We need a 200 W AC servo motor with a holding brake, an oil seal and an absolute encoder, for machine builders who put it on vertical slides and small gearboxes. We make drives and motors, about 60,000 a year of this one, so tools pay. Our needle winders only reach the slots from the bore, and they stay. The line has operators, not fitters, so nothing may need a skilled touch to adjust. Factory cost should land near 90 euros.

It bolts to the usual 60 mm square servo flange: M5 bolts on a 70 mm circle, driven from behind, and a 50 h7 spigot 3 mm high. The shaft is 14 h6, 30 mm long, with a 5 x 5 x 20 key and an M4 end thread. Nothing may stand past the flange's edges by more than a label's thickness, except the connectors, all on one side and at most 15 mm high with their dust caps. Keep it under 140 mm behind the flange and under 1.8 kg.

It runs on our 200 V class amplifier: 0.64 N·m at 3,000 rpm and 1.4 A, 1.9 N·m peak at 4.2 A, 6,000 rpm at most. The shaft's tip sees 245 N sideways, and 98 N along it either way. With power off the brake must hold 1.3 N·m with no more than 1.5 degrees of play, and the shaft and brake must survive 2.2 N·m. It releases on 24 V, less 10%. Position is 18 bits a turn, and turns are still counted on a 3.6 V battery. There is machine oil at the flange and coolant around it: IP65 with the plugs on. At 40 °C, on a 250 x 250 x 6 plate, the winding may rise 80 K. Motors can sit in a warehouse for months before use.

## Design

**What the shaft end asks for**

The side load sets the bearings. With 245 N at the tip and bearing centres 12.5 and 100.5 mm behind the flange, the front bearing carries 245 x 130.5 / 88 = 363 N and the rear one 118 N. The shaft bends most at the front bearing: 245 x 42.5 = 10.4 N·m. The other cases are 98 N of thrust either way, 2.2 N·m against the closed brake, and 6,000 rpm.

**Four sections in line**

Behind the flange come a front bracket of 17.5 mm, a stator of 38.5, a brake housing of 44.5 and an encoder cover of 24. That makes 124.5 mm.

The rear bearing could sit between rotor and brake, about 60 mm back. The span would then be 47.5 mm, and the front bearing would carry 464 N. I put it behind the brake, where it also keeps lining dust away from the encoder.

All sections share a square outline with corner flutes centred on the flange bolts. Each flute wall stands 4.95 mm from the bolt's centre, so an M5 head and its key pass. Four M3 screws, 90 mm long, clamp bracket, stator and housing together. They lie beside the flutes and outside the O-rings, so their holes need no seals.

**Torque from a 31 mm rotor**

Rated torque on a rotor 31 mm across and 27 long asks for 0.64 / (2π x 0.0155² x 0.027) = 16 kPa of shear, which surface magnets can give. Twelve teeth with one coil each face ten poles, so the end turns are short.

A chain of teeth wound open would hold more wire, but our winders work from the bore. The core is therefore a closed ring of 75 sheets of 0.35 mm, with slot mouths of 1.9 mm. Liners leave the needle a lane of 1.4 mm. Each coil has 78 turns of 0.4 mm wire. Four coils of 6.1 m give 0.0175 x 24.4 / 0.126 = 3.4 ohms a phase. When warm I estimate 0.68 N·m at 1.4 A, of which 0.64 reach the shaft's end, and 1.9 N·m at 4.2 A.

At 6,000 rpm each 4 g magnet pulls outward with about 22 N. The bond carries that over 205 mm², and a glass-fibre sleeve backs it up. The air gap is 0.5 mm.

**The wall is the potting**

The core is 57 mm across in a 60 mm body. An aluminium tube round it would still need potting inside, and a sealed seat for the power connector. Instead the wound core, its connection board and the power socket are moulded into one thermoset body, which is also the outer wall. This serves the cost aim: one shot replaces tube, potting and seal.

The resin must be a mineral-filled grade of at least 1 W/mK, since a plain one would run the winding too hot. Resin would also creep under the long screws. Four steel tubes, welded along the core, run from casting to casting and take the clamp load. They also lead heat out and earth both castings.

**A brake round the shaft**

Six springs press an armature on a friction disc, and the disc on a fixed plate. Each spring, compressed from 15 to 12 mm, gives 28 N. Two faces at 19.2 mm radius with friction 0.35 hold 2 x 167 x 0.0192 x 0.35 = 2.2 N·m. The rated 1.3 N·m still holds at a friction of 0.21.

The disc floats on a square hub, keyed to the shaft. The hub's flats are ground, because 0.1 mm of play there already costs 0.8 degrees. Key and armature notches add 0.2 each. At 2.2 N·m the hub key carries 2,200 / 7.25 = 303 N, about 50 MPa on its flank.

The coil draws 24² / 73 = 7.9 W. I estimate 320 N of pull at 21.6 V when hot, across a gap of 0.15 mm. Three ground spacers set that gap. The housing is die-cast aluminium: a steel one, 0.1 mm from the magnet body, would lead the flux round the working gap.

**Shaft, bearings and seal**

The shaft is C45, turned and ground. Bending at the relief under the front bearing's rear edge is 10,400 / 306 = 34 MPa. It reverses with every turn, but even three times that, for the notch, is far below C45's fatigue limit of about 280 MPa. The shaft stays 14 mm thick through the seal, to 5.3 mm behind the flange, where bending is 245 x 35.3 / 269 = 32 MPa. A 15 mm track would let the seal pass the keyway untouched, but it would thicken the last 4.6 mm before the flange, where a customer's pinion or coupling may sit.

The front bearing is a 6202, sliding in its seat against a wave washer. The rear one, a 6001, locates the shaft both ways, so that the encoder's gap changes only by that bearing's own play. Forward thrust, less the washer's 50 N, passes through the M3 screw of the encoder's hub. Rearward thrust and the washer's 50 N load three M2 retainer screws with 49 N each, of the 640 N that even class 4.8 bears. An FKM seal, 14 x 30 x 7, turns its spring side to the machine's oil.

**Eighteen bits in 24 mm**

At a track radius of 14.5 mm one count is 0.35 µm. I choose a glass disc read by light over a magnetic ring for that reason. The disc runs 0.4 mm from its mask. An operator measures the parts and picks a shim of 0.1 to 0.9 mm, so the gap is not set by feel. The disc needs no angular setting either: the test stand measures the electrical zero and stores it. A small magnet on the hub lets the board count turns on the battery.

**Connectors and leads**

All three sockets stand on top. Power is moulded in, the brake's is screwed down over an O-ring, and the encoder's is welded into the cover. Earth makes contact first. Three leads run from the power contacts to the connection board, and an earth lead to a tag on the core. The encoder harness is 75 mm long, so it can be plugged in with the cover off. Soft caps, anti-rust paper and a rubber band protect the motor in store.

**Processes at 60,000 a year**

Bracket and housing are pressure die-cast and turned where they seat something. The brake's magnet body, its hub and the rotor core are pressed from powder. In the magnet body that saves turning a coil groove 21 mm deep. Laminations, armature and brake plate are blanked. The encoder cover, sockets and insulators are injection-moulded.

**Assembly and service**

Wound stator, rotor and brake are built apart. The rotor goes into the front bracket, then stator and rear end are lowered over it and the tie screws tightened. With 24 V on the brake, the hub slides into its disc in plain sight through the open bearing seat. The rear bearing, its retainer, the seal and the encoder follow. The seal slides on over a thin sleeve that covers the keyway, whose edges would cut its lip. Four screws open the cover for service.

**Check against the brief**

- Flange, spigot, key and thread: met, with 5.8 mm holes on a 70 mm circle, 50 h7 x 3, 5 x 5 x 20 and M4.
- Shaft: met, 14 h6 over all its 30 mm.
- Outline: met. The rating label stands less than 0.1 mm past the flange's edge.
- Connectors: met, 12 mm high with caps.
- Length: met, 124.5 mm.
- Mass: met, 1.6 kg.
- Torque at the given currents, and 6,000 rpm: to be tested. My torque estimates have no margin; if they prove high, the core must be longer.
- Side load and thrust: met by the stresses and screw loads above, and by the bearings. The rear one works hardest: 0.56 x 118 + 1.7 x 148 = 318 N on a rating of 5,100 N, or 23,000 hours at 3,000 rpm.
- Surviving 2.2 N·m: the hub key's 50 MPa and the shaft's 2,200 / 539 = 4 MPa are far below C45's yield of 340 MPa; the friction disc's square hole is to be tested.
- Holding 1.3 N·m: met by calculation down to a friction of 0.21; oil on the lining would spoil it, and a vertical slide could then drop on someone reaching under it. The motor's manual must therefore require a prop or locking bolt that carries such a slide before anyone reaches under it, because the stop circuit cuts the motor's power as well.
- Play: to be tested. It is 1.2 degrees as drawn, which leaves 0.3 for the tolerances of three fits, still to be set.
- Release at 21.6 V: to be tested. I expect it up to a gap of 0.27 mm, which leaves 0.12 mm for wear, so this brake holds loads and must not stop them routinely.
- 18 bits and turn counting: to be tested. The board's chips, with the one that reads the turn-count magnet, are not drawn.
- IP65: to be tested. The seal's track must also be hardened to at least 55 HRC, as it passes 4 m/s at 6,000 rpm, or the lip will groove it; that isn't in the model yet.
- Winding rise: to be tested. My estimate is 74 K, only 6 K inside the limit, and with no sensor in the winding the amplifier must calculate overload.
- Storage: served by caps and paper, to be tested.
- Needle winding: not shown. The slots open to the bore, but our needle for 0.4 mm wire must be tried in the 1.4 mm lane; if it doesn't pass, the slot mouths and the gaps between the coils must widen.
- No skilled adjustment: to be tested. The brake's spacers are ground to suit and the glass is centred optically on its hub, so both need fixtures that an operator can run.
- Cost: not costed, so the 90 euros stay open until parts, tools and line time are priced. The moulded body, powder parts and castings serve it.

design.py (build123d, millimetres) builds the pieces and their assembly, and ends with product, the parts list, where each made piece names the folder of its shop programs. Its other words: bodies: what moves as one, the first standing still; joins: how the copies of a body hold; joints: a tree, each at 0 in the pose drawn; after: joints that move first; loose: taken away before the rest moves; stops: copies that meet at the end of a range; springs: their two ends; cables: drawn only; order: each copy with the way it comes from, and how far; show: about six seconds of the product at work; stands: false if it is held, hung or bolted down; mounted: what a wall, door or bench holds; in_place: wound, tied or threaded where it sits; yearly: how many are made in a year; spec: the ratings, loads, sizes and flows of such a product; drives: what moves each axis; tools: tool points with their payload; tolerances: datums, sizes and fits that matter, by piece. Part 1 of 3:

FILE: design.py
"""200 W AC servo motor, 60 mm flange, with spring-applied brake, oil seal and absolute encoder, as delivered.

Pieces on the motor's axis are built along Z, which counts from the flange face to the rear; Y is up.
Connectors and caps are built standing on Z, with X along the motor.
"""

import math
from functools import cache

from build123d import *


# ---- Frame and flange: 60 mm servo flange, PCD 70, spigot 50 h7
HALF = 30  # half the frame, and the height of the axis
BOLT_PCD = 70
BOLT_D = 5.8  # for M5
BOLT_AT = BOLT_PCD / 2 * math.cos(math.radians(45))
FLUTE_AT = 19.8  # the corner flutes are centred on the bolts
EDGE_R = 0.9
EAR_T = 7
EAR_R, EAR_BLEND = 4.5, 0.5
SPIGOT_D = 49.99
SPIGOT_H = 3
SCREW_OUT, SCREW_SIDE = 26.5, 16.5  # tie screws and cover screws, one of each at every corner
TIE_HOLE = 3.4
TIE_HEAD_D, TIE_HEAD_H = 5, 1.9
TIE_LENGTH, TIE_WIRE, TIE_THREADED = 90, 2.7, 12  # M3, rolled
CROSS_L, CROSS_W, CROSS_DEEP = 2.8, 0.7, 1.2
LEAD_IN = 0.4
LAND = 0.2  # at the chamfers of pressed pieces
STOCK = 0.4  # on the machined faces of castings

# ---- The four sections
STATOR_Z = 17.5
HOUSING_Z = 56
COVER_Z = 100.5
END_Z = 124.5
REGISTER_D = 55  # H7 in both castings
REGISTER_PLAY = 0.03
REGISTER_H = 2.5
CORD = 1  # of the O-rings
GLAND_DEEP, GLAND_WIDE = 0.8, 1.3
GLAND_D = REGISTER_D + 2 * GLAND_DEEP

# ---- Front bracket, seal and bearings
BRACKET_DRAFT = 0.8
CORE_DRAFT = 2
POCKET_R = (20.3, 27.1)
POCKET_Z = 2.5
RIB_T, RIB_Z, RIBS = 2, 13.5, 8
SEAL_OD, SEAL_W = 30, 7  # DIN 3760 AS 14 x 30 x 7
SEAL_Z, SEAL_PRESS = -2.7, 0.2  # its spring side faces out, toward the machine's oil
WEB_D = 24
WAVE_Z = 5.3
WAVE_OD, WAVE_ID, WAVE_T, WAVE_H, WAVE_PRESS = 34.6, 29, 0.4, 1.7, 0.2
FRONT_BORE, FRONT_OD, FRONT_W, FRONT_SPLIT = 15, 35, 11, 21.4  # bearing 6202
FRONT_Z = WAVE_Z + WAVE_H
FRONT_SEAT_D = FRONT_OD + 0.02  # G7, the outer ring slides
REAR_BORE, REAR_OD, REAR_W, REAR_SPLIT = 12, 28, 8, 17.1  # bearing 6001
REAR_Z = 96.5
RING_PROUD = 0.15  # the rear bearing's outer ring stands out of its seat, so that the retainer clamps it
RETAINER_D, RETAINER_BORE, RETAINER_T = 36.8, 23.5, 1
RETAINER_R, RETAINER_HOLE = 16.2, 2.2  # of its three screws

# ---- Stator: 12 teeth, 78 turns of 0.4 wire each, in star, needle-wound to half of their room: 3.4 ohms a phase;
# when warm 0.68 N m at 1.4 A, of which 0.64 reach the shaft's end, and 1.9 N m at 4.2 A.
# At rated load on a 250 x 250 x 6 plate the winding rises 74 K, of the 80 that class B allows.
TEETH = 12
TOOTH_PITCH = 360 / TEETH
FIRST_TOOTH = 15
SHEET_T, SHEETS = 0.35, 75
STACK = SHEET_T * SHEETS
STACK_Z = 24.4
STACK_END = STACK_Z + STACK
STACK_D, STACK_BORE = 57, 32
TOOTH_W = 4.2
TIP_AT, YOKE_AT = 17, 25  # the slot's two ends, along the tooth
SLOT_MOUTH, SLOT_R = 1.9, 0.3
TUBE_D, TUBE_WALL = 4.5, 0.6  # round the tie screws: they earth both castings, take the clamp load and lead the core's heat out
TUBE_SEAT_W, TUBE_SEAT_AT = 4.6, 29.6
LINER_T, LINER_OUT, LINER_LIP = 0.25, 2, 16.2  # it stands out of both ends of the core, and its lips line the slot's mouth
PEGS, PEG_AT, PEG_D, PEG_H, PEG_HOLE = 3, 26.3, 1.5, 2, 1.6
SADDLE_D, SADDLE_T, SADDLE_R, SADDLE_PLAY = 54.4, 2.3, 0.3, 0.05  # the end insulator's base, which the liners enter
INNER_CHEEK = (0.9, 7, 4.2)  # thick, wide, high
CHEEK_W, CHEEK_H = 11.6, 5.5  # the outer ones
TERMINAL_D, TERMINAL_L = 0.6, 4.5  # the pin slides into its hole, and its barbs hold it
TERMINAL_AT, TERMINAL_SIDE, TERMINAL_FLOOR = 25.55, 2, 3.9
COIL_FROM, COIL_TO = TIP_AT + LINER_T, YOKE_AT - LINER_T
COIL_WINDOW = TOOTH_W + 2 * LINER_T
COIL_ENDS, COIL_R, COIL_GAP = (3.9, 5.2), 1.6, 1.4  # three layers at the tip, six at the yoke; the gap is the needle's lane
COIL_WIRE, WRAP_H = 0.4, 1
BOARD_T = 1
LINK_Z = STACK_END + CHEEK_H  # the connection board
LINK_D, LINK_BORE, LINK_HOLE = 53.2, 35, 0.8
LINK_ANGLES = (120, 90, 60)  # U, V and W come in between the cheeks
TAG_ANGLE, TAG_Z = 105, 42.9  # the earth tag on the core
TAG, TAG_BARREL = (3, 8, 0.5), (2, 1.1, 3.2)  # tongue: wide, long, thick; barrel: outside, bore, long
BODY_DRAFT = 0.5
BODY_BORE = 33
BODY_FRONT_Z, BODY_RELIEF = 17.7, (18, 18.5)  # and the radius and depth of the front bearing's room
SPIGOT_BORE = 50
PEDESTAL_Z, PEDESTAL_TOP = 38.3, 33.5
PEDESTAL_SIDE = FLUTE_AT - 0.6  # the flute's rounded edge runs on beside it
PEDESTAL_W = 28.4
WELL_X, WELL_Z = (-11.5, 3.5), (42.9, 52.4)  # the leads' room under the power socket
LEAD_WAYS = ((58.5, 122, 28.4, 53.8), (63.5, 119, 29.8, 52.8))  # on to the board: from and to which angle, out to which radius, how far back
INSERT_D, INSERT_H, INSERT_TOP = 3, 4, 33.3
SHORT_INSERT_H, TIP_ROOM, TIP_HOLE = 3, 1.8, 2.2  # for the brake and encoder plugs' M2 screws, with room under their tips
INSERT_PLACES = ((6, 41.5), (-16.3, 52.8))  # for the power plug's M2 screws

# ---- Shaft and rotor: 10 poles
SHAFT_D, SHAFT_OUT = 14, 30  # 14 h6, on through the seal
COLLAR_D = 19
CORE_BORE, CORE_PRESS = 17, 0.03
WAIST_D = 16
HUB_BORE, HUB_FIT = 14.5, 0.02  # the keyed hub slides on
ABUTMENT_D = 14.1  # the shoulder that the rear bearing is clamped to: a 6001 takes 14 at least
BEARING_PRESS = 0.005  # k5
STUB_D, STUB_PLAY, STUB_END = 8, 0.02, 108.5
RELIEF_W, RELIEF_DEEP = 1.3, 0.2
KEY = (5, 20, 3)  # DIN 6885 A: wide, long, depth of its keyway
KEY_Z = -17
HUB_KEY = (3, 10, 1.8)
HUB_KEY_Z = 90.4
KEY_PRESS, KEY_END = 0.02, 0.2  # P9
FRONT_THREAD, REAR_THREAD = (4, 15, 17), (3, 7.5, 9)  # size, tapped, drilled
POLES = 10
ROTOR_Z, ROTOR_L = 24, 27
CORE_FLAT = 12.3  # from the axis
MAGNET_W, MAGNET_T, MAGNET_EDGE, MAGNET_CROWN = 7.6, 2.9, 1.4, 5.6
SLEEVE_D, SLEEVE_T = 31, 0.25

# ---- Brake: 6 x 28 N on two faces at 19.2 mm hold 2.2 N m at the lining's friction of 0.35, and the rated 1.3 down to 0.21.
# Coil 73 ohms, 7.9 W at 24 V. At 115 C and 21.6 V it pulls 320 N across the new gap, and still releases at a gap of 0.27.
# Backlash 1.2 degrees: 0.8 at the square, 0.2 at the key, 0.2 at the armature's notches.
BRAKE_R = 24  # of screws, spacers and springs
RIB_ANGLE = 45  # the first of the housing's six ribs
SPACER_ANGLE, MOUNT_ANGLE = RIB_ANGLE - 30, RIB_ANGLE + 60
NAVE_Z = 95  # the housing's face that the brake is screwed to
AIR_GAP = 0.15  # set within 0.02 by grinding the spacers to suit
PLATE_D, PLATE_T, ARMATURE_T = 54, 2.8, 3.8  # fixed plate and armature, ground from 3 and 4
ARMATURE_BORE, PLATE_BORE = 19, 26
DISC_D, DISC_T, LINING_BORE, DISC_WEB = 42.4, 4, 34, 3.4  # the spacers centre it within 0.4
PLATE_Z = NAVE_Z - PLATE_T
DISC_Z = PLATE_Z - DISC_T
ARMATURE_Z = DISC_Z - ARMATURE_T
POLE_Z = ARMATURE_Z - AIR_GAP
YOKE_D, YOKE_BORE, YOKE_L = 54.8, 18, 25
YOKE_Z = POLE_Z - YOKE_L
GROOVE_R, GROOVE_DEEP = (14.2, 21.3), 21
GROOVE_Z = POLE_Z - GROOVE_DEEP
SMALL_HOLE = 2.7  # for M2.5
SPACER_THREAD = (2.5, 6.2, 7.5)
SPRINGS, SPRING_D, SPRING_WIRE, SPRING_COILS = 6, 3.5, 0.7, 12
SPRING_L, SPRING_FREE, SPRING_POCKET = 12, 15, 3.7
SPACER_D, SPACER_PLAY = 4.8, 0.1
SPACER_L = PLATE_Z - POLE_Z
NOTCH_R = BRAKE_R - 0.2  # the round ends of the armature's notches
HUB_SQUARE, HUB_D, HUB_PLAY, HUB_CORNER_PLAY = 18, 23, 0.1, 0.2  # ground flats in a broached hole
HUB_Z, HUB_L = 88.6, 7.8  # it lies between the shaft's shoulder and the rear bearing
HUB_NOSE_D, HUB_NOSE_H = 16.6, 0.8  # meets the inner ring only
HUB_KEYWAY, KEY_PLAY = HUB_BORE / 2 + 1.4, 0.02  # the keyway's floor from the axis
BOBBIN_T, BOBBIN_L, BOBBIN_PLAY = 0.8, 19.7, 0.15
BOBBIN_ROOT = 0.5  # the radius between barrel and flanges; the bore's mouths have one wall more
WINDING_R = 20.9
POTTING_T = 1.1
LEAD_ANGLE, LEAD_SLOT = 119, 6  # the slot in the outer pole, for the bobbin's terminals and the leads' slack
LEAD_FLOOR = 24.6  # of the groove that carries the slot on through the base; the leads' ends lie in it while the brake slides into its housing
BLOCK_R, BLOCK_H, START_SLIT = 24.4, 2.5, 1  # the bobbin's terminal block, and the way of the winding's first end to it
BLOCK_PIN_R, BLOCK_PIN_SIDE, BLOCK_FLOOR = 22.9, 1.3, 0.7

# ---- Brake housing
CAST_BORE, BORE_DRAFT = 54.4, 0.7
WALL_Z, WALL_RIB = 98, 5.6  # the floor of the rear wall's pockets, which take the plate screws' heads, and the ribs between them
BOSS_D, SHOULDER_D = 37, 24.5  # the brake's hub goes in through the bearing's shoulder
BOSS_Z = REAR_Z + REAR_W - RING_PROUD
RETAINER_THREAD, COVER_THREAD, TIE_THREAD = (2, 5.6, 6.8), (2.5, 7.3, 8.5), (3, 8.2, 9.7)
FRAME_THREAD = (2.5, COVER_Z - NAVE_Z + 1, COVER_Z - NAVE_Z + 2)  # right through
PAD_TOP, PAD_END = 30.7, 75.8
PAD_W = 17.5
PAD_HOLE = 6
PAD_THREAD = (2, 4.5, 5.2)

# ---- Encoder
FRAME_R = 21.2  # of its three screws and two pegs
FRAME_WALL, FRAME_PLAY, FRAME_POST = 1.6, 0.15, 5.6
FRAME_PEG_ANGLE, FRAME_PEG_POST = 135, 3.2  # pegs of the stator's size clock the board on the frame, and the frame on the housing
FRAME_PEG_DEEP = 1.5
SHIM_OD, SHIM_T = 14, 0.5  # DIN 988 under the disc's hub, chosen from 0.1 to 0.9 to set the mask's gap within 0.05
DECK_Z, DECK_T, DECK_BORE = 107.5, 1.5, 18
BOARD_Z, BOARD_D, BOARD_FLAT = 115.7, 49.4, 19  # 0.4 between mask and disc
TRACK_R, LIGHT_ANGLE = 14.5, 225  # the light path
LED_D, LED_H, LED_LENS, LED_RIM, LED_RIM_T = 4.7, 2.9, 0.9, 5.4, 0.8
LED_PIN_D, LED_PIN_SIDE, LED_PIN_L = 0.45, 1.25, 5.5
LED_PAD_R, LED_NOTCH = 22.8, 5
NOSE_D, SEAT_D, SEAT_T = 15, 21, 1.5  # the disc's hub
GLASS_Z, GLASS_D, GLASS_BORE, GLASS_T = 112, 34, 14.1, 1
RING_Z, RING_D, RING_BORE, RING_T = 110.8, 12, 6, 2  # the turn-count magnet
GLUE_PLAY, MOULD_PLAY = 0.1, 0.25  # in turned and in moulded seats
SENSOR, MASK = (5, 6, 1.8), (4, 5, 0.5)
HEADER, PLUG = (11, 4.25, 2.9), (10, 5, 2)  # JST SH, 9 ways
HEADER_Y, HEADER_PITCH, PLUG_IN, PLUG_GRIP = 12.5, 1, 2.8, 0.02

# ---- Encoder cover and its gasket
COVER_INSET, COVER_DRAFT = 0.35, 0.6
COVER_WALL = 1.8
ROOM_CORNER, ROOM_FLOOR_R = 1.2, COVER_WALL / 2  # inside, between two walls and between wall and end
CHANNEL_OUT, CHANNEL_SIDE, CHANNEL_R = 22.9, 12.4, 3.5
LUG_Z = 105  # the cover screws' seats
BRIDGE_Z = (105.3, 106.7, 107.9)
BRIDGE_STEP = 0.25
BEVEL = 1.9  # beside each tie screw
POCKET_DRAFT, POCKET_STEP = 3.5, 0.06  # of the tie screws' pockets, at whose edges core and cavity shut
GASKET_T, GASKET_GAP, GASKET_W = 1, 0.8, 2
RIM_Z = COVER_Z + GASKET_GAP
DOWEL_D, DOWEL_BORE, DOWEL_SEAT, DOWEL_DEEP = 4.5, 2.8, 4.8, 1  # the cover's hollow dowels, which limit the squeeze
WINDOW = (11, 9)
EAR_RIB_W, EAR_RIB_Y = 4.8, 26  # inside, under the encoder plug's screws
WASHER_D, WASHER_T = 6, 0.5
LOCK_WASHERS = {2: (4, 0.5), 2.5: (5.1, 0.6)}

# ---- Connectors: centre along the motor, across it, and height of the cap's rim
POWER_AT = (47.6, -5, PEDESTAL_TOP)
BRAKE_AT = (66.2, -13, 34.2)
ENCODER_AT = (111.1, 0, 32.8)
POWER_CAP = (10, 16, 7.1, 1.4)  # long, wide, high, roof
BRAKE_CAP = (10.8, 10, 6, 1.2)
ENCODER_CAP = (16.2, 12.4, 5.7, 2)
CAP_R, CAP_EDGE, CAP_DRAFT = 2.3, 1.9, 1.5
CAP_WALL, CAP_GRIP = 1.1, 0.2
CAP_BRIM, CAP_BRIM_T = 0.7, 0.8
SHROUD_WALL, SHROUD_SHORT = 1, 1.9
# Crimp contacts go in from behind, up to their barrels, and their barbs hold them. Pin: across, long; barrel: outside, bore
POWER_CONTACT, SIGNAL_CONTACT = (1, 3.2, 1.5, 1.05), (0.8, 3.8, 1.3, 0.6)
PIN_FLOOR, BARB, BARREL_L, BARREL_HOLE = 1.2, 0.04, 2, 1.6
POWER_PINS = [(-1.7, -3.2), (1.7, -3.2), (1.7, 3.2), (-1.7, 3.2)]  # earth, U, V, W
POWER_FLOORS = (1.6, 1, 1, 1)  # earth makes first
POWER_CELL = (2.6, 5.6)  # one for each pin: 10 of creepage and 3 of air between them
BRAKE_PINS = [(-1.2, 0), (1.2, 0)]
ENCODER_PINS = [(3 * j, 2.2 * i) for i in (-1, 0, 1) for j in (-1, 0, 1)]
POWER_PLATE = (9.6, 16.6, 1.8)
BASE_L, BASE_W, BASE_T = 19, 12.6, 1.2
BASE_WING, BASE_FLOOR = 4.2, 33.9
BASE_SCREW = 7.5
BASE_SEAL = 7  # O-ring 7 x 1
PILOT_L, PILOT_WALL = 4.9, 0.8
GUARD_DROP, GUARD_BEVEL, GUARD_NOTCH = 0.9, (3.2, 2.6), 0.7
PLINTH_L, PLINTH_SHIFT, PLINTH_TOP = 18.4, 1, 31.7
PLINTH_W = 16
PLINTH_EARS, PLINTH_EAR_R = ((-7, 8.6), (10.2, -8.2)), 2.5
BASE_INSERTS = ((-2.7, 7.6), (2.7, 7.6))

# ---- Labels and wrapping
LABEL_T = 0.1
WARNING_Z, WARNING_SIDE, WARNING_BASE = 37.2, 17.4, -6.4
RATING = (30, 26)
PAPER_T, PAPER_Z, PAPER_SLANT = 0.6, (-32, -4.6), 10
PAPER_LAP, LAP_Z, LAP_SLANT = 0.15, -11.5, 8
FOLD_W, FOLD_T = 2.6, 0.5
BAND_TURNS = ((-18.9, 14, 5, 2.2), (-16.4, -4, 3.4, 2))  # place, slant, width, thickness

COARSE = {2: 0.4, 2.5: 0.45, 3: 0.5, 4: 0.7}
TAP_DRILL = {2: 1.6, 2.5: 2.05, 3: 2.5, 4: 3.3}
PAN_HEADS = {2: (4, 1.6), 2.5: (5, 2.1), 3: (5.6, 2.4)}  # ISO 7045
LOW = (Align.CENTER, Align.CENTER, Align.MIN)
HIGH = (Align.CENTER, Align.CENTER, Align.MAX)


# ---------------------------------------------------------------- Shared sketches and features

def tan(degrees):
    return math.tan(math.radians(degrees))


def polar(r, degrees, side=0):
    """The point r along the ray at that angle, and side to its left."""
    c, s = math.cos(math.radians(degrees)), math.sin(math.radians(degrees))
    return (r * c - side * s, r * s + side * c)


def circle_of(r, count, first):
    return [polar(r, first + k * 360 / count) for k in range(count)]


def pinwheel(out, side):
    return [polar(out, 90 * k, side) for k in range(4)]


BOLTS = circle_of(BOLT_PCD / 2, 4, 45)
TIES = pinwheel(SCREW_OUT, -SCREW_SIDE)
LUGS = pinwheel(SCREW_OUT, SCREW_SIDE)
TIE_ANGLE = math.degrees(math.atan2(-SCREW_SIDE, SCREW_OUT))
MOUNTS = circle_of(BRAKE_R, 3, MOUNT_ANGLE)
SPACERS = circle_of(BRAKE_R, 3, SPACER_ANGLE)
SPRING_PLACES = circle_of(BRAKE_R, SPRINGS, RIB_ANGLE)
RETAINER_SCREWS = circle_of(RETAINER_R, 3, RIB_ANGLE)
FRAME_SCREWS = circle_of(FRAME_R, 3, RIB_ANGLE)
FRAME_PEGS = circle_of(FRAME_R, 2, FRAME_PEG_ANGLE)
TOOTH_ANGLES = [FIRST_TOOTH + k * TOOTH_PITCH for k in range(TEETH)]
COIL_PADS = [polar(TERMINAL_AT, a, side * TERMINAL_SIDE) for a in TOOTH_ANGLES for side in (-1, 1)]
LINK_PADS = [polar(TERMINAL_AT, a) for a in LINK_ANGLES]
BLOCK_PINS = [(BLOCK_PIN_R, side * BLOCK_PIN_SIDE) for side in (-1, 1)]
LED_PADS = [polar(LED_PAD_R, LIGHT_ANGLE, side * LED_PIN_SIDE) for side in (-1, 1)]


def level(z, down=False):
    """The plane across the axis at z, facing the rear, or the front."""
    return Plane(origin=(0, 0, z), x_dir=(1, 0, 0), z_dir=(0, 0, -1 if down else 1))


def top(along, across, height):
    """A plane on the motor's upper side, with X along the motor."""
    return Plane(origin=(across, height, along), x_dir=(0, 0, 1), z_dir=(0, 1, 0))


def at_level(places, z, down=False):
    return [Location((x, y, z), (180 * down, 0, 0)) for x, y in places]


def profile(*points):
    """A closed (radius, z) outline to revolve; a third number rounds that corner."""
    with BuildSketch(Plane.XZ) as outline:
        with BuildLine():
            Polyline(*[p[:2] for p in points], close=True)
        make_face()
        for p in points:
            if len(p) == 3:
                fillet(outline.vertices().sort_by_distance((p[0], p[1], 0))[0], p[2])
    return outline.sketch


def band(r0, r1, z0, z1):
    return profile((r0, z0), (r1, z0), (r1, z1), (r0, z1))


def bevelled(r0, r1, z0, z1, c):
    """A ring's section with its four edges chamfered."""
    return profile((r0 + c, z0), (r1 - c, z0), (r1, z0 + c), (r1, z1 - c), (r1 - c, z1), (r0 + c, z1), (r0, z1 - c), (r0, z0 + c))


@cache
def tapped_hole(d, tapped, drilled):
    """A blind tapped hole, from z = 0 down."""
    core = TAP_DRILL[d] / 2
    with BuildPart() as hole:
        revolve(profile((0, 0), (d / 2, 0), (d / 2, -tapped), (core, -tapped), (core, -drilled), (0, -drilled - core * tan(20))), Axis.Z)
    return hole.part


def fluted(inset, plane):
    """The frame's section: a square with a flute at each corner."""
    with BuildSketch(plane) as section:
        Rectangle(2 * (HALF - inset), 2 * (HALF - inset))
        with GridLocations(2 * HALF, 2 * HALF, 2, 2):
            size = 2 * (HALF - FLUTE_AT + inset)
            RectangleRounded(size, size, BOLT_AT - FLUTE_AT + inset, mode=Mode.SUBTRACT)
        fillet([v for v in section.vertices() if max(abs(v.X), abs(v.Y)) > HALF - inset - 0.01], EDGE_R - inset)
    return section.sketch


def channelled(inset, plane, edge=0.7):
    """The cover's section, inset from its outside."""
    half = HALF - COVER_INSET - inset
    with BuildSketch(plane) as section:
        Rectangle(2 * half, 2 * half)
        with GridLocations(2 * HALF, 2 * HALF, 2, 2):
            size = 2 * (HALF - FLUTE_AT + COVER_INSET + inset)
            RectangleRounded(size, size, BOLT_AT - FLUTE_AT + COVER_INSET + inset, mode=Mode.SUBTRACT)
        with GridLocations(2 * (CHANNEL_OUT + HALF), 2 * (CHANNEL_SIDE + HALF), 2, 2):
            RectangleRounded(2 * (HALF + inset), 2 * (HALF + inset), CHANNEL_R + inset, mode=Mode.SUBTRACT)
        with GridLocations(2 * (CHANNEL_SIDE + HALF), 2 * (CHANNEL_OUT + HALF), 2, 2):
            RectangleRounded(2 * (HALF + inset), 2 * (HALF + inset), CHANNEL_R + inset, mode=Mode.SUBTRACT)
        ridge = lambda v: min(abs(v.X), abs(v.Y)) > CHANNEL_SIDE + CHANNEL_R + 0.01
        fillet([v for v in section.vertices() if ridge(v) or max(abs(v.X), abs(v.Y)) > half - 0.01], edge)
    return section.sketch


# ---------------------------------------------------------------- Front bracket

@cache
def front_bracket_casting():
    front, rear = -STOCK, STATOR_Z + STOCK
    nose = -SPIGOT_H - STOCK
    seal_end, seat_end = SEAL_Z + SEAL_W - STOCK, WAVE_Z + STOCK
    lean = lambda depth: depth * tan(CORE_DRAFT)
    with BuildPart() as casting:
        extrude(fluted(0, level(front)), rear - front, taper=BRACKET_DRAFT)
        with Locations(level(EAR_T)):
            Box(3 * HALF, 3 * HALF, EAR_T - front, align=HIGH)
        fillet([e for e in casting.edges().filter_by_position(Axis.Z, EAR_T - 0.01, EAR_T + 0.01) if e.length < 2 * HALF], EAR_BLEND)
        with BuildSketch(level(front)):
            RectangleRounded(2 * HALF, 2 * HALF, EAR_R)
        extrude(amount=rear - front, taper=BRACKET_DRAFT, mode=Mode.INTERSECT)
        spigot = SPIGOT_D / 2 + STOCK
        revolve(profile((0, front), (spigot + lean(SPIGOT_H), front), (spigot, nose), (0, nose)), Axis.Z)
        inner, outer, deep = *POCKET_R, rear - POCKET_Z
        revolve(profile((inner, rear), (inner + lean(deep), POCKET_Z, 1), (outer - lean(deep), POCKET_Z, 1), (outer, rear)), Axis.Z, mode=Mode.SUBTRACT)
        with BuildSketch(level(POCKET_Z - 1)):
            with PolarLocations((inner + outer) / 2, RIBS):
                Rectangle(outer - inner + 1.5, RIB_T + 2 * lean(RIB_Z - POCKET_Z))
        extrude(amount=RIB_Z - POCKET_Z + 1, taper=CORE_DRAFT)
        seal, web, seat = SEAL_OD / 2 - STOCK, WEB_D / 2 - STOCK, FRONT_OD / 2 - STOCK
        revolve(profile((0, nose), (seal, nose), (seal - lean(SEAL_W), seal_end, 0.8), (web - lean(2), seal_end), (web, seat_end),
                        (seat - lean(FRONT_W), seat_end, 0.8), (seat, rear), (0, rear)), Axis.Z, mode=Mode.SUBTRACT)
    return casting.part


def make_front_bracket():
    c, seal_end = LEAD_IN, SEAL_Z + SEAL_W
    spigot, seal, seat, register, gland = SPIGOT_D / 2, SEAL_OD / 2, FRONT_SEAT_D / 2, REGISTER_D / 2, GLAND_D / 2
    with BuildPart() as bracket:
        add(front_bracket_casting())
        revolve(profile((0, -SPIGOT_H - 1), (2 * HALF, -SPIGOT_H - 1), (2 * HALF, 0), (spigot, 0), (spigot, c - SPIGOT_H), (spigot - c, -SPIGOT_H),
                        (seal + c, -SPIGOT_H), (seal, c - SPIGOT_H), (seal, seal_end), (WEB_D / 2, seal_end), (WEB_D / 2, WAVE_Z), (seat, WAVE_Z),
                        (seat, STATOR_Z - c), (seat + c, STATOR_Z), (2 * HALF, STATOR_Z), (2 * HALF, STATOR_Z + 1), (0, STATOR_Z + 1)), Axis.Z, mode=Mode.SUBTRACT)
        floor, step = STATOR_Z - REGISTER_H - 0.5, STATOR_Z - GLAND_WIDE
        revolve(profile((register - 2, floor), (register, floor), (register, step), (gland, step), (gland, STATOR_Z - 0.3), (gland + 0.3, STATOR_Z),
                        (register - 2, STATOR_Z)), Axis.Z, mode=Mode.SUBTRACT)
        with Locations(*BOLTS):
            Cylinder(BOLT_D / 2, EAR_T, align=LOW, mode=Mode.SUBTRACT)
        with Locations(*at_level(TIES, STATOR_Z)):
            add(tapped_hole(*TIE_THREAD), mode=Mode.SUBTRACT)
    return bracket.part


# ---------------------------------------------------------------- Stator

def slot_wall(inset=0):
    """Half a slot's wall, from the tooth's tip to the middle of the yoke, with the slot along X."""
    half = TOOTH_PITCH / 2
    tip, yoke, flank = TIP_AT + inset, YOKE_AT - inset, TOOTH_W / 2 + inset
    mouth = tip * tan(half) - (SLOT_MOUTH / 2 - inset) / math.cos(math.radians(half))
    return [polar(t, -half, s) for t, s in ((tip, mouth), (tip, flank), (yoke, flank), (yoke, yoke * tan(half)))]


def slot_sketch(inset=0):
    """One slot with its mouth, which runs on into the bore."""
    wall, inside, mouth = slot_wall(inset), STACK_BORE / 2 - 1, SLOT_MOUTH / 2 - inset
    with BuildSketch() as slot:
        Polygon((inside, -mouth), *wall, *[(x, -y) for x, y in wall[-2::-1]], (inside, mouth), align=None)
        if inset < LINER_T:
            fillet([v for v in slot.vertices() if abs(v.Y) > mouth + 0.1], SLOT_R - inset)
    return slot.sketch


def core_rim(plane=Plane.XY):
    """The core's outside, with a seat for each of the four tubes that are welded along it."""
    with BuildSketch(plane) as rim:
        Circle(STACK_D / 2)
        with PolarLocations(TUBE_SEAT_AT - 1, 4, TIE_ANGLE):
            Rectangle(2, TUBE_SEAT_W)
        with Locations(*TIES):
            Circle(TUBE_D / 2, mode=Mode.SUBTRACT)
        fillet([v for v in rim.vertices() if abs(v.Y) > 0.01 and min(math.dist((v.X, v.Y), p) for p in TIES) > TUBE_D / 2 + 0.1], 0.2)
    return rim.sketch


def make_stator_lamination():
    with BuildPart() as lamination:
        with BuildSketch():
            add(core_rim())
            Circle(STACK_BORE / 2, mode=Mode.SUBTRACT)
            with PolarLocations(0, TEETH, FIRST_TOOTH + TOOTH_PITCH / 2):
                add(slot_sketch(), mode=Mode.SUBTRACT)
            with PolarLocations(PEG_AT, PEGS, FIRST_TOOTH):
                Circle(PEG_HOLE / 2, mode=Mode.SUBTRACT)
        extrude(amount=SHEET_T)
    return lamination.part


def make_tie_tube():
    with BuildPart() as tube:
        revolve(band(TUBE_D / 2 - TUBE_WALL, TUBE_D / 2, 0, HOUSING_Z - STATOR_Z), Axis.Z)
    return tube.part


def make_slot_liner():
    with BuildPart() as liner:
        with BuildSketch(level(-LINER_OUT)):
            add(slot_sketch())
            add(slot_sketch(LINER_T), mode=Mode.SUBTRACT)
            Rectangle(2 * LINER_LIP, 2 * SLOT_MOUTH, mode=Mode.SUBTRACT)
        extrude(amount=STACK + 2 * LINER_OUT)
    return liner.part


def insulator_windows():
    with BuildSketch() as windows:
        with PolarLocations(0, TEETH, TOOTH_PITCH / 2):
            add(slot_sketch(-SADDLE_PLAY))
    return windows.sketch


def make_tooth_insulator():
    """One ring for all twelve teeth, the same at both ends; the rear one takes the terminal pins."""
    (thick, wide, high), root = INNER_CHEEK, SADDLE_T - SADDLE_R - 0.1
    with BuildPart() as insulator:
        with BuildSketch():
            Circle(SADDLE_D / 2)
            Circle(LINER_LIP, mode=Mode.SUBTRACT)
            add(insulator_windows(), mode=Mode.SUBTRACT)
        extrude(amount=SADDLE_T)
        fillet([e for e in insulator.edges().group_by(Axis.Z)[-1].filter_by(GeomType.LINE) if e.length > (COIL_TO - COIL_FROM) * 0.9], SADDLE_R)
        with BuildSketch(level(root)):
            with PolarLocations(COIL_FROM - thick / 2, TEETH):
                RectangleRounded(thick, wide, 0.3)
        extrude(amount=high - root)
        with BuildSketch(level(root)):
            with PolarLocations(COIL_TO + 2, TEETH):
                Rectangle(4, CHEEK_W)
            Circle(LINK_D / 2, mode=Mode.INTERSECT)
        extrude(amount=CHEEK_H - root, taper=0.6)
        extrude(insulator_windows(), SADDLE_T, mode=Mode.SUBTRACT)
        with Locations(level(TERMINAL_FLOOR)), PolarLocations(TERMINAL_AT, TEETH):
            Box(4, 2 * TERMINAL_SIDE + 2, CHEEK_H, align=LOW, mode=Mode.SUBTRACT)
        with Locations(level(CHEEK_H + BOARD_T)), PolarLocations(TERMINAL_AT, TEETH), GridLocations(0, 2 * TERMINAL_SIDE, 1, 2):
            Cylinder(TERMINAL_D / 2, TERMINAL_L, align=HIGH, mode=Mode.SUBTRACT)
        with PolarLocations(PEG_AT, PEGS):
            Cylinder(PEG_D / 2, PEG_H, align=HIGH)
        chamfer(insulator.edges().group_by(Axis.Z)[0], 0.3)
    return insulator.part


def make_stator_coil():
    middle = lambda t: Plane(origin=(t, 0, STACK / 2), x_dir=(0, 1, 0), z_dir=(1, 0, 0))
    with BuildPart() as coil:
        for t, end in zip((COIL_FROM, COIL_TO), COIL_ENDS):
            with BuildSketch(middle(t)):
                RectangleRounded(2 * t * tan(TOOTH_PITCH / 2) - COIL_GAP, STACK + 2 * end, COIL_R)
        loft(ruled=True)
        with BuildSketch(middle(COIL_FROM)):
            RectangleRounded(COIL_WINDOW, STACK + 2 * SADDLE_T, SADDLE_R)
        extrude(amount=COIL_TO - COIL_FROM, mode=Mode.SUBTRACT)
        with BuildSketch(level(STACK + TERMINAL_FLOOR + 0.1)):  # each end is wrapped round its pin
            with Locations(*[(TERMINAL_AT, side * TERMINAL_SIDE) for side in (-1, 1)]):
                Rectangle(TERMINAL_AT - COIL_TO + 0.1, COIL_WIRE, align=(Align.MAX, Align.CENTER))
                Circle(TERMINAL_D / 2 + COIL_WIRE)
                Circle(TERMINAL_D / 2, mode=Mode.SUBTRACT)
        extrude(amount=WRAP_H)
    return coil.part


def link_board_outline():
    with BuildSketch() as outline:
        Circle(LINK_D / 2)
        Circle(LINK_BORE / 2, mode=Mode.SUBTRACT)
    return outline.sketch


def make_connection_board():
    with BuildPart() as board:
        extrude(link_board_outline(), BOARD_T)
        with Locations(*COIL_PADS, *LINK_PADS):
            Hole(LINK_HOLE / 2)
    return board.part


TAG_PLANE = Plane(origin=(*polar(STACK_D / 2, TAG_ANGLE), TAG_Z), x_dir=polar(1, TAG_ANGLE + 90), z_dir=polar(1, TAG_ANGLE))


@cache
def wound_core():
    """The room of the wound core with its tubes, tag and board, and of the two inserts, round which the body is moulded."""
    half, bore, cheek, base = TOOTH_PITCH / 2, STACK_BORE / 2, LINK_D / 2, SADDLE_D / 2
    front, tip = STACK_Z - CHEEK_H, STACK_Z - INNER_CHEEK[2]
    gap = COIL_GAP / 2 * math.cos(math.radians(half))
    yoke = lambda side: (COIL_TO - side * math.sin(math.radians(half))) / math.cos(math.radians(half))
    with BuildPart() as core:
        revolve(profile((bore, tip), (COIL_FROM + 0.5, tip), (COIL_TO, front), (cheek, front), (cheek, STACK_Z - SADDLE_T), (base, STACK_Z - SADDLE_T),
                        (base, STACK_END + SADDLE_T), (cheek, STACK_END + SADDLE_T), (cheek, LINK_Z), (bore, LINK_Z)), Axis.Z)
        with BuildSketch(level(STACK_Z)):
            add(core_rim())
            Circle(cheek, mode=Mode.SUBTRACT)
        extrude(amount=STACK)
        # The resin runs down each slot between two coils; what also soaks into the windings is left out
        with BuildSketch(level(front)):
            with PolarLocations(0, TEETH, FIRST_TOOTH + half):
                Polygon((BODY_BORE / 2 + 0.2, -gap), (yoke(gap), -gap), (yoke(0), 0), (yoke(gap), gap), (BODY_BORE / 2 + 0.2, gap), align=None)
        extrude(amount=LINK_Z - front, mode=Mode.SUBTRACT)
        revolve(band(LINK_BORE / 2, cheek, LINK_Z, LINK_Z + BOARD_T), Axis.Z)
        with Locations(*at_level(TIES, STATOR_Z)):
            Cylinder(TUBE_D / 2, HOUSING_Z - STATOR_Z, align=LOW)
        with Locations(TAG_PLANE.offset(-0.2)):
            Box(TAG[0], TAG[1], TAG[2] + 0.2, align=(Align.CENTER, Align.MAX, Align.MIN))
            Box(TAG_BARREL[0], TAG_BARREL[2], TAG[2] + TAG_BARREL[0] + 0.2, align=(Align.CENTER, Align.MAX, Align.MIN))
        with Locations(*[top(z, x, INSERT_TOP) for x, z in INSERT_PLACES]):
            Cylinder(INSERT_D / 2, INSERT_H, align=HIGH)
    return core.part


@cache
def power_well():
    """The room of the power socket's plate, and of its leads on their way to the earth tag and the board."""
    along, across, rim = POWER_AT
    seat, cheek = rim - POWER_PLATE[2], LINK_D / 2
    with BuildPart() as well:
        with BuildSketch(top(along, across, seat)):
            RectangleRounded(*POWER_PLATE[:2], 1)
        extrude(amount=POWER_PLATE[2])
        with Locations((WELL_X[0], seat, WELL_Z[0])):
            Box(WELL_X[1] - WELL_X[0], seat - YOKE_AT - 0.9, WELL_Z[1] - WELL_Z[0], align=(Align.MIN, Align.MAX, Align.MIN))
        for first, last, r, back in LEAD_WAYS:
            way = profile((cheek - 0.3, along), (r, along), (r, back), (cheek - 0.3, LINK_Z), (COIL_TO - 0.5, LINK_Z), (COIL_TO - 0.5, STACK_END + SADDLE_T + 0.5),
                          (cheek - 0.3, STACK_END + SADDLE_T + 0.5))
            revolve(way.rotate(Axis.Z, first), Axis.Z, last - first)
    return well.part


@cache
def stator_moulding():
    length, lean = HOUSING_Z - STATOR_Z, lambda depth: depth * tan(CORE_DRAFT)
    front, rear = STATOR_Z - REGISTER_H, HOUSING_Z + REGISTER_H
    spigot, bore, eye = REGISTER_D / 2 + 0.3, SPIGOT_BORE / 2, BODY_BORE / 2
    relief_r, relief_z = BODY_RELIEF
    with BuildPart() as body:
        extrude(fluted(0, level(HOUSING_Z, down=True)), length, taper=BODY_DRAFT)
        with BuildSketch(level(HOUSING_Z, down=True)):
            with Locations((PEDESTAL_W / 2 - PEDESTAL_SIDE, 5 - PEDESTAL_TOP)):
                RectangleRounded(PEDESTAL_W, 10, 0.5)
        extrude(amount=HOUSING_Z - PEDESTAL_Z, taper=BODY_DRAFT)
        revolve(profile((0, front), (spigot - lean(3), front), (spigot, STATOR_Z), (spigot, HOUSING_Z), (spigot - lean(3), rear), (0, rear)), Axis.Z)
        revolve(profile((0, front), (bore, front), (bore - lean(3), BODY_FRONT_Z, 0.6), (relief_r + 1.5, BODY_FRONT_Z), (relief_r, relief_z), (eye + lean(2), relief_z),
                        (eye, STACK_Z - INNER_CHEEK[2]), (eye, LINK_Z), (eye + lean(3), rear), (0, rear)), Axis.Z, mode=Mode.SUBTRACT)
        add(wound_core(), mode=Mode.SUBTRACT)
        add(power_well(), mode=Mode.SUBTRACT)
        with Locations(*[top(z, x, INSERT_TOP) for x, z in INSERT_PLACES]):
            Cylinder(INSERT_D / 2, 1, align=LOW, mode=Mode.SUBTRACT)
    return body.part


def make_stator_body():
    r, c = (REGISTER_D - REGISTER_PLAY) / 2, LEAD_IN
    with BuildPart() as body:
        add(stator_moulding())
        for face, way in ((STATOR_Z, -1), (HOUSING_Z, 1)):
            end = face + way * REGISTER_H
            revolve(profile((r, face), (r, end - way * c), (r - c, end), (r + 1, end), (r + 1, face)), Axis.Z, mode=Mode.SUBTRACT)
    return body.part


# ---------------------------------------------------------------- Shaft and rotor

# Each seat: diameter, its shoulder, its free end
SEATS = ((FRONT_BORE + BEARING_PRESS, FRONT_Z + FRONT_W, FRONT_Z - 1), (CORE_BORE + CORE_PRESS, ROTOR_Z, ROTOR_Z + ROTOR_L + 1),
         (HUB_BORE - HUB_FIT, HUB_Z, REAR_Z), (REAR_BORE + BEARING_PRESS, REAR_Z, REAR_Z + REAR_W - 0.3),
         (STUB_D - STUB_PLAY, REAR_Z + REAR_W - 0.3, STUB_END))

# Each keyway: wide, long, deep, its shaft's diameter, its middle
KEYWAYS = [(wide - KEY_PRESS, long + KEY_END, deep, d, z) for (wide, long, deep), d, z in ((KEY, SHAFT_D, KEY_Z), (HUB_KEY, HUB_BORE, HUB_KEY_Z))]


def shaft_ends(stock=0):
    """The shaft's (radius, z) outline from each end to the collar, with stock on what is ground."""
    front, core, hub, rear, stub = [d / 2 + stock for d, _, _ in SEATS]
    c, tip, collar, waist = 0.3, SHAFT_D / 2 + stock, COLLAR_D / 2, WAIST_D / 2
    core_end, rear_end = SEATS[1][2], SEATS[3][2]
    output = [(tip - 0.6, -SHAFT_OUT), (tip, 0.6 - SHAFT_OUT), (tip, WAVE_Z), (front, SEATS[0][2]),
              (front, SEATS[0][1]), (collar, SEATS[0][1])]
    back = [(stub - c, STUB_END), (stub, STUB_END - c), (stub, rear_end), (rear - c, rear_end), (rear, rear_end - c), (rear, REAR_Z),
            (ABUTMENT_D / 2, REAR_Z), (hub, REAR_Z - 1), (hub, HUB_Z), (waist, HUB_Z), (waist, core_end + 1), (core, core_end), (core, ROTOR_Z), (collar, ROTOR_Z)]
    return output, back


def make_shaft():
    output, back = shaft_ends()
    with BuildPart() as shaft:
        revolve(profile((0, -SHAFT_OUT), *output, *back[::-1], (0, STUB_END)), Axis.Z)
        for d, shoulder, end in SEATS:
            revolve(band(d / 2 - RELIEF_DEEP, d / 2 + 0.1, shoulder, shoulder + math.copysign(RELIEF_W, end - shoulder)), Axis.Z, mode=Mode.SUBTRACT)
        for wide, long, deep, d, z in KEYWAYS:
            with BuildSketch(Plane.YZ.offset(d / 2 - deep)):
                with Locations((0, z)):
                    SlotOverall(long, wide, rotation=90)
            extrude(amount=deep + 2, mode=Mode.SUBTRACT)
        with Locations(level(-SHAFT_OUT, down=True)):
            add(tapped_hole(*FRONT_THREAD), mode=Mode.SUBTRACT)
        with Locations(level(STUB_END)):
            add(tapped_hole(*REAR_THREAD), mode=Mode.SUBTRACT)
        for (d, _, _), plane in ((FRONT_THREAD, level(-SHAFT_OUT)), (REAR_THREAD, level(STUB_END, down=True))):
            with Locations(plane):
                Cone(d / 2 + 0.5, 0, d / 2 + 0.5, align=LOW, mode=Mode.SUBTRACT)  # the centres
    return shaft.part


def rotor_core_outline():
    with BuildSketch() as outline:
        RegularPolygon(CORE_FLAT, POLES, major_radius=False, rotation=180 / POLES)
    return outline.sketch


def make_rotor_core():
    with BuildPart() as core:
        extrude(rotor_core_outline(), ROTOR_L)
        Hole(CORE_BORE / 2)
        chamfer(core.edges().filter_by(GeomType.CIRCLE), LEAD_IN)
    return core.part


def make_rotor_magnet():
    crown = CORE_FLAT + MAGNET_T
    shoulder = math.sqrt(crown**2 - (MAGNET_CROWN / 2) ** 2)
    w, k = MAGNET_W / 2, MAGNET_CROWN / 2
    with BuildPart() as magnet:
        with BuildSketch():
            with BuildLine():
                Polyline((shoulder, k), (CORE_FLAT + MAGNET_EDGE, w), (CORE_FLAT, w), (CORE_FLAT, -w), (CORE_FLAT + MAGNET_EDGE, -w), (shoulder, -k))
                ThreePointArc((shoulder, -k), (crown, 0), (shoulder, k))
            make_face()
        extrude(amount=ROTOR_L)
    return magnet.part


def make_magnet_sleeve():
    with BuildPart() as sleeve:
        revolve(band(SLEEVE_D / 2 - SLEEVE_T, SLEEVE_D / 2, 0, ROTOR_L), Axis.Z)
    return sleeve.part


# ---------------------------------------------------------------- Brake housing

PAD_SCREWS = [(BRAKE_AT[1], BRAKE_AT[0] + side * BASE_SCREW) for side in (-1, 1)]
PAD_RELIEF = PAD_TOP - (BRAKE_AT[2] - SHORT_INSERT_H - TIP_ROOM)


@cache
def brake_housing_casting():
    front, nave, rear, boss_end = HOUSING_Z - STOCK, NAVE_Z - STOCK, COVER_Z + STOCK, BOSS_Z + STOCK
    bore, boss, seat, shoulder = CAST_BORE / 2, BOSS_D / 2, REAR_OD / 2 - STOCK, SHOULDER_D / 2 - STOCK
    floor, lean = bore - (nave - front) * tan(BORE_DRAFT), lambda depth: depth * tan(CORE_DRAFT)
    with BuildPart() as casting:
        extrude(fluted(0, level(front)), rear - front, taper=BODY_DRAFT)
        with BuildSketch(level(front)):
            with Locations((-FLUTE_AT, PAD_TOP + STOCK + 0.1)):
                Rectangle(PAD_W, 3.5, align=(Align.MIN, Align.MAX))
        extrude(amount=PAD_END - front, taper=BODY_DRAFT)
        revolve(profile((0, rear - 1), (boss + 2, rear - 1), (boss + 2, rear), (boss + STOCK + lean(4), rear, 0.8), (boss + STOCK, boss_end), (0, boss_end)), Axis.Z)
        revolve(profile((0, front), (bore, front), (floor, nave), (shoulder, nave), (shoulder - lean(3), REAR_Z + STOCK),
                        (seat - lean(REAR_W), REAR_Z + STOCK, 0.8), (seat, boss_end), (0, boss_end)), Axis.Z, mode=Mode.SUBTRACT)
        with BuildPart(mode=Mode.SUBTRACT) as pockets:
            with BuildSketch(level(nave)) as between_ribs:
                Circle(floor)
                Circle(boss, mode=Mode.SUBTRACT)
                with PolarLocations(BRAKE_R, 6, RIB_ANGLE):
                    Rectangle(15, WALL_RIB, mode=Mode.SUBTRACT)
                fillet(between_ribs.vertices(), 1.5)
            extrude(amount=WALL_Z - nave, taper=CORE_DRAFT)
            fillet(pockets.edges().group_by(Axis.Z)[-1], 0.6)
    return casting.part


def housing_bores():
    """(radius, z) of what is turned from the front, down to the brake's face, and from the rear, through the bearing's seat."""
    c, register, gland, seat, shoulder = LEAD_IN, REGISTER_D / 2, GLAND_D / 2, REAR_OD / 2, SHOULDER_D / 2
    step = HOUSING_Z + GLAND_WIDE
    return ([(gland + 0.3, HOUSING_Z), (gland, HOUSING_Z + 0.3), (gland, step), (register, step), (register, NAVE_Z), (shoulder - 1, NAVE_Z)],
            [(seat + c, BOSS_Z), (seat, BOSS_Z - c), (seat, REAR_Z), (shoulder + c, REAR_Z), (shoulder, REAR_Z - c), (shoulder, NAVE_Z - 1)])


def make_brake_housing():
    c, boss = LEAD_IN, BOSS_D / 2
    brake_seat, bearing_seat = housing_bores()
    with BuildPart() as housing:
        add(brake_housing_casting())
        revolve(profile((0, HOUSING_Z - 1), (2 * HALF, HOUSING_Z - 1), (2 * HALF, HOUSING_Z), *brake_seat, (0, NAVE_Z)), Axis.Z, mode=Mode.SUBTRACT)
        revolve(profile((0, BOSS_Z + 1), (2 * HALF, BOSS_Z + 1), (2 * HALF, COVER_Z), (boss, COVER_Z), (boss, BOSS_Z - c), (boss - c, BOSS_Z), *bearing_seat,
                        (0, NAVE_Z - 1)), Axis.Z, mode=Mode.SUBTRACT)
        with Locations(*at_level(TIES, HOUSING_Z)):
            Cylinder(TIE_HOLE / 2, COVER_Z - HOUSING_Z, align=LOW, mode=Mode.SUBTRACT)
        with Locations(*at_level(MOUNTS, NAVE_Z)):
            Cylinder(SMALL_HOLE / 2, COVER_Z - NAVE_Z, align=LOW, mode=Mode.SUBTRACT)
        with Locations(*at_level(RETAINER_SCREWS, BOSS_Z)):
            add(tapped_hole(*RETAINER_THREAD), mode=Mode.SUBTRACT)
        with Locations(*at_level(FRAME_SCREWS, COVER_Z)):
            add(tapped_hole(*FRAME_THREAD), mode=Mode.SUBTRACT)
        with Locations((*FRAME_PEGS[1], COVER_Z)):
            Cylinder(PEG_HOLE / 2, FRAME_PEG_DEEP, align=HIGH, mode=Mode.SUBTRACT)
        with Locations(*at_level(LUGS, COVER_Z)):
            add(tapped_hole(*COVER_THREAD), mode=Mode.SUBTRACT)
            Cylinder(DOWEL_SEAT / 2, DOWEL_DEEP, align=HIGH, mode=Mode.SUBTRACT)
        with Locations(top(*BRAKE_AT[:2], PAD_TOP)):
            Box(2 * HALF, 2 * HALF, 1, align=LOW, mode=Mode.SUBTRACT)
            Cylinder(PAD_HOLE / 2, 12, align=HIGH, mode=Mode.SUBTRACT)
            with Locations(*BASE_INSERTS):
                Cylinder(TIP_HOLE / 2, PAD_RELIEF, align=HIGH, mode=Mode.SUBTRACT)
        with Locations(*[top(z, x, PAD_TOP) for x, z in PAD_SCREWS]):
            add(tapped_hole(*PAD_THREAD), mode=Mode.SUBTRACT)
    return housing.part


def make_bearing_retainer():
    with BuildPart() as retainer:
        Cylinder(RETAINER_D / 2, RETAINER_T, align=LOW)
        Hole(RETAINER_BORE / 2)
        with Locations(*RETAINER_SCREWS):
            Hole(RETAINER_HOLE / 2)
    return retainer.part

def tie_screw_outline(thread):
    """thread: the radius over the threaded end."""
    wire, head = TIE_WIRE / 2, TIE_HEAD_D / 2
    dome = [(head - 1.2 + 1.2 * math.cos(math.radians(a)), TIE_HEAD_H - 1.2 + 1.2 * math.sin(math.radians(a))) for a in range(0, 91, 15)]
    return [(0, -TIE_LENGTH), (wire - 0.25, -TIE_LENGTH), (thread, 0.4 - TIE_LENGTH), (thread, TIE_THREADED - TIE_LENGTH), (wire, TIE_THREADED - TIE_LENGTH + 0.1),
            (wire, -0.2), (wire + 0.2, 0), (head, 0), *dome, (0, TIE_HEAD_H)]


CROSS = [polar(x, 90 * k, y) for k in range(4) for x, y in ((CROSS_L / 2, -CROSS_W / 2), (CROSS_L / 2, CROSS_W / 2), (CROSS_W / 2, CROSS_W / 2))]


def make_tie_screw():
    with BuildPart() as screw:
        revolve(profile(*tie_screw_outline(3 / 2)[:8], (TIE_HEAD_D / 2, TIE_HEAD_H, 1.2), (0, TIE_HEAD_H)), Axis.Z)
        with BuildSketch(level(TIE_HEAD_H)):
            Polygon(*CROSS, align=None)
        extrude(amount=-CROSS_DEEP, mode=Mode.SUBTRACT)
    return screw.part


# ---------------------------------------------------------------- Brake

def coil_groove(plane=Plane.XY):
    """The coil's groove, and the slot that opens it through the outer pole."""
    with BuildSketch(plane) as groove:
        Circle(GROOVE_R[1])
        Rectangle(YOKE_D, LEAD_SLOT, rotation=LEAD_ANGLE, align=(Align.MIN, Align.CENTER))
        Circle(GROOVE_R[0], mode=Mode.SUBTRACT)
        fillet([v for v in groove.vertices() if v.Y > 0.01 and math.hypot(v.X, v.Y) < GROOVE_R[1] + 0.01], 0.5)
    return groove.sketch


def lead_groove(plane=Plane.XY):
    """The leads' way out to the front, past the bobbin's terminal block."""
    with BuildSketch(plane) as groove:
        with PolarLocations(LEAD_FLOOR, 1, LEAD_ANGLE):
            Rectangle(YOKE_D / 2, LEAD_SLOT, align=(Align.MIN, Align.CENTER))
    return groove.sketch


def magnet_body_pressing(stock=0):
    bore, rim, pole = YOKE_BORE / 2, YOKE_D / 2, POLE_Z + stock
    with BuildPart() as pressing:
        revolve(profile((bore + LAND + LEAD_IN, YOKE_Z), (rim, YOKE_Z), (rim, POLE_Z - LEAD_IN), (rim - LAND, POLE_Z - LEAD_IN), (rim - LAND - LEAD_IN - stock, pole),
                        (bore, pole), (bore, YOKE_Z + LEAD_IN), (bore + LAND, YOKE_Z + LEAD_IN)), Axis.Z)
        extrude(coil_groove(level(GROOVE_Z)), pole - GROOVE_Z, mode=Mode.SUBTRACT)
        extrude(lead_groove(level(YOKE_Z)), GROOVE_Z - YOKE_Z, mode=Mode.SUBTRACT)
    return pressing.part


def make_magnet_body():
    with BuildPart() as body:
        add(magnet_body_pressing())
        with Locations(*at_level(SPACERS, POLE_Z)):
            add(tapped_hole(*SPACER_THREAD), mode=Mode.SUBTRACT)
        with Locations(*at_level(SPRING_PLACES, POLE_Z)):
            Cylinder(SPRING_POCKET / 2, SPRING_L - AIR_GAP, align=HIGH, mode=Mode.SUBTRACT)
    return body.part


BARREL_R = GROOVE_R[0] + BOBBIN_PLAY + BOBBIN_T + 0.1


def bobbin_room(outer):
    """The winding's room between the bobbin's flanges, which thin toward their rims."""
    root = lambda r: BOBBIN_T + (GROOVE_R[1] - r) * tan(1.5)
    return profile((BARREL_R, root(BARREL_R), BOBBIN_ROOT), (outer, root(outer)), (outer, BOBBIN_L - root(outer)), (BARREL_R, BOBBIN_L - root(BARREL_R), BOBBIN_ROOT))


def start_slit():
    start = BARREL_R + BOBBIN_ROOT + 0.2
    with BuildPart() as slit:
        with Locations((start, 0)):
            Box(WINDING_R - start, START_SLIT, BOBBIN_T + 0.4, align=(Align.MIN, Align.CENTER, Align.MIN))
    return slit.part


def make_bobbin():
    bore, rim = GROOVE_R[0] + BOBBIN_PLAY, GROOVE_R[1] - BOBBIN_PLAY
    mouth, bell = bore + BOBBIN_L / 2 * tan(0.6), BOBBIN_ROOT + BOBBIN_T
    with BuildPart() as bobbin:
        revolve(profile((mouth, 0, bell), (rim, 0), (rim, BOBBIN_L), (mouth, BOBBIN_L, bell), (bore, BOBBIN_L / 2)), Axis.Z)
        revolve(bobbin_room(GROOVE_R[1]), Axis.Z, mode=Mode.SUBTRACT)
        with Locations((BLOCK_R, 0)):
            Box(BLOCK_R - WINDING_R + 1, LEAD_SLOT - 2 * BOBBIN_PLAY, BOBBIN_T, align=(Align.MAX, Align.CENTER, Align.MIN))
            Box(BLOCK_R - GROOVE_R[1], LEAD_SLOT - 2 * BOBBIN_PLAY, BLOCK_H, align=(Align.MAX, Align.CENTER, Align.MIN))
        add(start_slit(), mode=Mode.SUBTRACT)
        with Locations(*at_level(BLOCK_PINS, BLOCK_FLOOR)):
            Cylinder(TERMINAL_D / 2, BLOCK_H, align=LOW, mode=Mode.SUBTRACT)
    return bobbin.part


def make_brake_coil():
    with BuildPart() as coil:
        revolve(bobbin_room(WINDING_R), Axis.Z)
        with BuildSketch(level(BLOCK_H + 0.1)):  # each end is wrapped round its pin
            with Locations(*BLOCK_PINS):
                Rectangle(BLOCK_PIN_R - WINDING_R + 0.3, 0.25, align=(Align.MAX, Align.CENTER))
                Circle(TERMINAL_D / 2 + 0.25)
                Circle(TERMINAL_D / 2, mode=Mode.SUBTRACT)
        extrude(amount=WRAP_H)
    return coil.part


def make_lead_liner():
    """It keeps the leads' slack off the slot's flanks and the winding."""
    floor, start = GROOVE_R[1] - 0.1, BLOCK_H + WRAP_H + 0.3
    with BuildPart() as liner:
        with BuildSketch(level(start)):
            with Locations((floor, 0)):
                RectangleRounded(YOKE_D, LEAD_SLOT, 2 * LINER_T, align=(Align.MIN, Align.CENTER))
            with Locations((floor + LINER_T, 0)):
                RectangleRounded(YOKE_D, LEAD_SLOT - 2 * LINER_T, LINER_T, align=(Align.MIN, Align.CENTER), mode=Mode.SUBTRACT)
            Circle(YOKE_D / 2, mode=Mode.INTERSECT)
        extrude(amount=BOBBIN_L - start)
    return liner.part


def make_potting():
    """Poured against a dam in the slot, which it closes toward the armature."""
    with BuildPart() as potting:
        with BuildSketch():
            add(coil_groove())
            Circle(YOKE_D / 2 - LAND - LEAD_IN, mode=Mode.INTERSECT)
        extrude(amount=POTTING_T)
    return potting.part


def make_brake_spring():
    with BuildPart() as spring:
        revolve(band(SPRING_D / 2 - SPRING_WIRE, SPRING_D / 2, 0, SPRING_L), Axis.Z)
    return spring.part


def armature_outline(stock=0):
    """stock: on the flanks of the three notches that ride on the spacers."""
    with BuildSketch() as outline:
        Circle(PLATE_D / 2)
        with PolarLocations(NOTCH_R + 5, 3, SPACER_ANGLE):
            SlotCenterToCenter(10, SPACER_D + SPACER_PLAY - 2 * stock, mode=Mode.SUBTRACT)
        fillet([v for v in outline.vertices() if math.hypot(v.X, v.Y) > PLATE_D / 2 - 0.01 and abs(v.Y) > 0.01], 0.6)
    return outline.sketch


def make_armature():
    with BuildPart() as armature:
        extrude(armature_outline(), ARMATURE_T)
        Hole(ARMATURE_BORE / 2)
    return armature.part


def make_fixed_plate():
    with BuildPart() as plate:
        Cylinder(PLATE_D / 2, PLATE_T, align=LOW)
        Hole(PLATE_BORE / 2)
        with Locations(*SPACERS):
            Hole(SMALL_HOLE / 2)
        with Locations(*MOUNTS):
            Hole(2.5 / 2)  # M2.5
    return plate.part


def hub_square(less=0, plane=Plane.XY, stock=0):
    across = HUB_SQUARE + 2 * (stock - less)
    with BuildSketch(plane) as square:
        Rectangle(across, across, rotation=45)
        Circle(HUB_D / 2 - less, mode=Mode.INTERSECT)
    return square.sketch


def disc_hole(less=0):
    """The corners of the friction disc's hole: a square on its point, with the points cut off."""
    point, cut = (HUB_SQUARE + HUB_PLAY - 2 * less) / math.sqrt(2), HUB_D / 2 + HUB_CORNER_PLAY - less
    return [polar(cut, 90 * k, side * (point - cut)) for k in range(4) for side in (-1, 1)]


def make_friction_disc(stock=0):
    """stock: on each lining, before it is faced, and in the hole, before it is broached."""
    step, rim, lining = (DISC_T - DISC_WEB) / 2, DISC_D / 2, LINING_BORE / 2
    lean = DISC_T / 2 * tan(CORE_DRAFT)
    with BuildPart() as disc:
        revolve(profile((0, step), (lining - step, step), (lining + stock, -stock), (rim - lean, -stock), (rim, DISC_T / 2), (rim - lean, DISC_T + stock),
                        (lining + stock, DISC_T + stock), (lining - step, DISC_T - step), (0, DISC_T - step)), Axis.Z)
        with BuildSketch():
            Polygon(*disc_hole(stock), align=None)
        extrude(amount=DISC_T, mode=Mode.SUBTRACT)
        for z, down in ((step, False), (DISC_T - step, True)):  # the hub's lead-in, on both sides
            with BuildSketch(level(z, down)):
                Polygon(*disc_hole(-LEAD_IN), align=None)
            extrude(amount=LEAD_IN + stock, taper=45, mode=Mode.SUBTRACT)
    return disc.part


def hub_keyway(plane=Plane.XY):
    with BuildSketch(plane) as keyway:
        RectangleRounded(HUB_KEYWAY, HUB_KEY[0] + KEY_PLAY, 0.2, align=(Align.MIN, Align.CENTER))
    return keyway.sketch


def make_brake_hub(stock=0):
    """stock: on each of the four flats, before they are ground."""
    square, nose, bore = HUB_L - HUB_NOSE_H, HUB_NOSE_D / 2, HUB_BORE / 2
    with BuildPart() as hub:
        extrude(hub_square(0, level(LEAD_IN), stock), square - LEAD_IN)
        extrude(hub_square(LAND, level(LEAD_IN, down=True)), LEAD_IN, taper=40)
        with Locations(level(square)):
            Cone(nose, nose - HUB_NOSE_H * tan(10), HUB_NOSE_H, align=LOW)
        revolve(profile((0, 0), (bore + 0.3, 0), (bore, 0.3), (bore, HUB_L), (0, HUB_L)), Axis.Z, mode=Mode.SUBTRACT)
        extrude(hub_keyway(), HUB_L, mode=Mode.SUBTRACT)
    return hub.part


def make_brake_spacer():
    with BuildPart() as spacer:
        revolve(band(SMALL_HOLE / 2, SPACER_D / 2, 0, SPACER_L), Axis.Z)
    return spacer.part
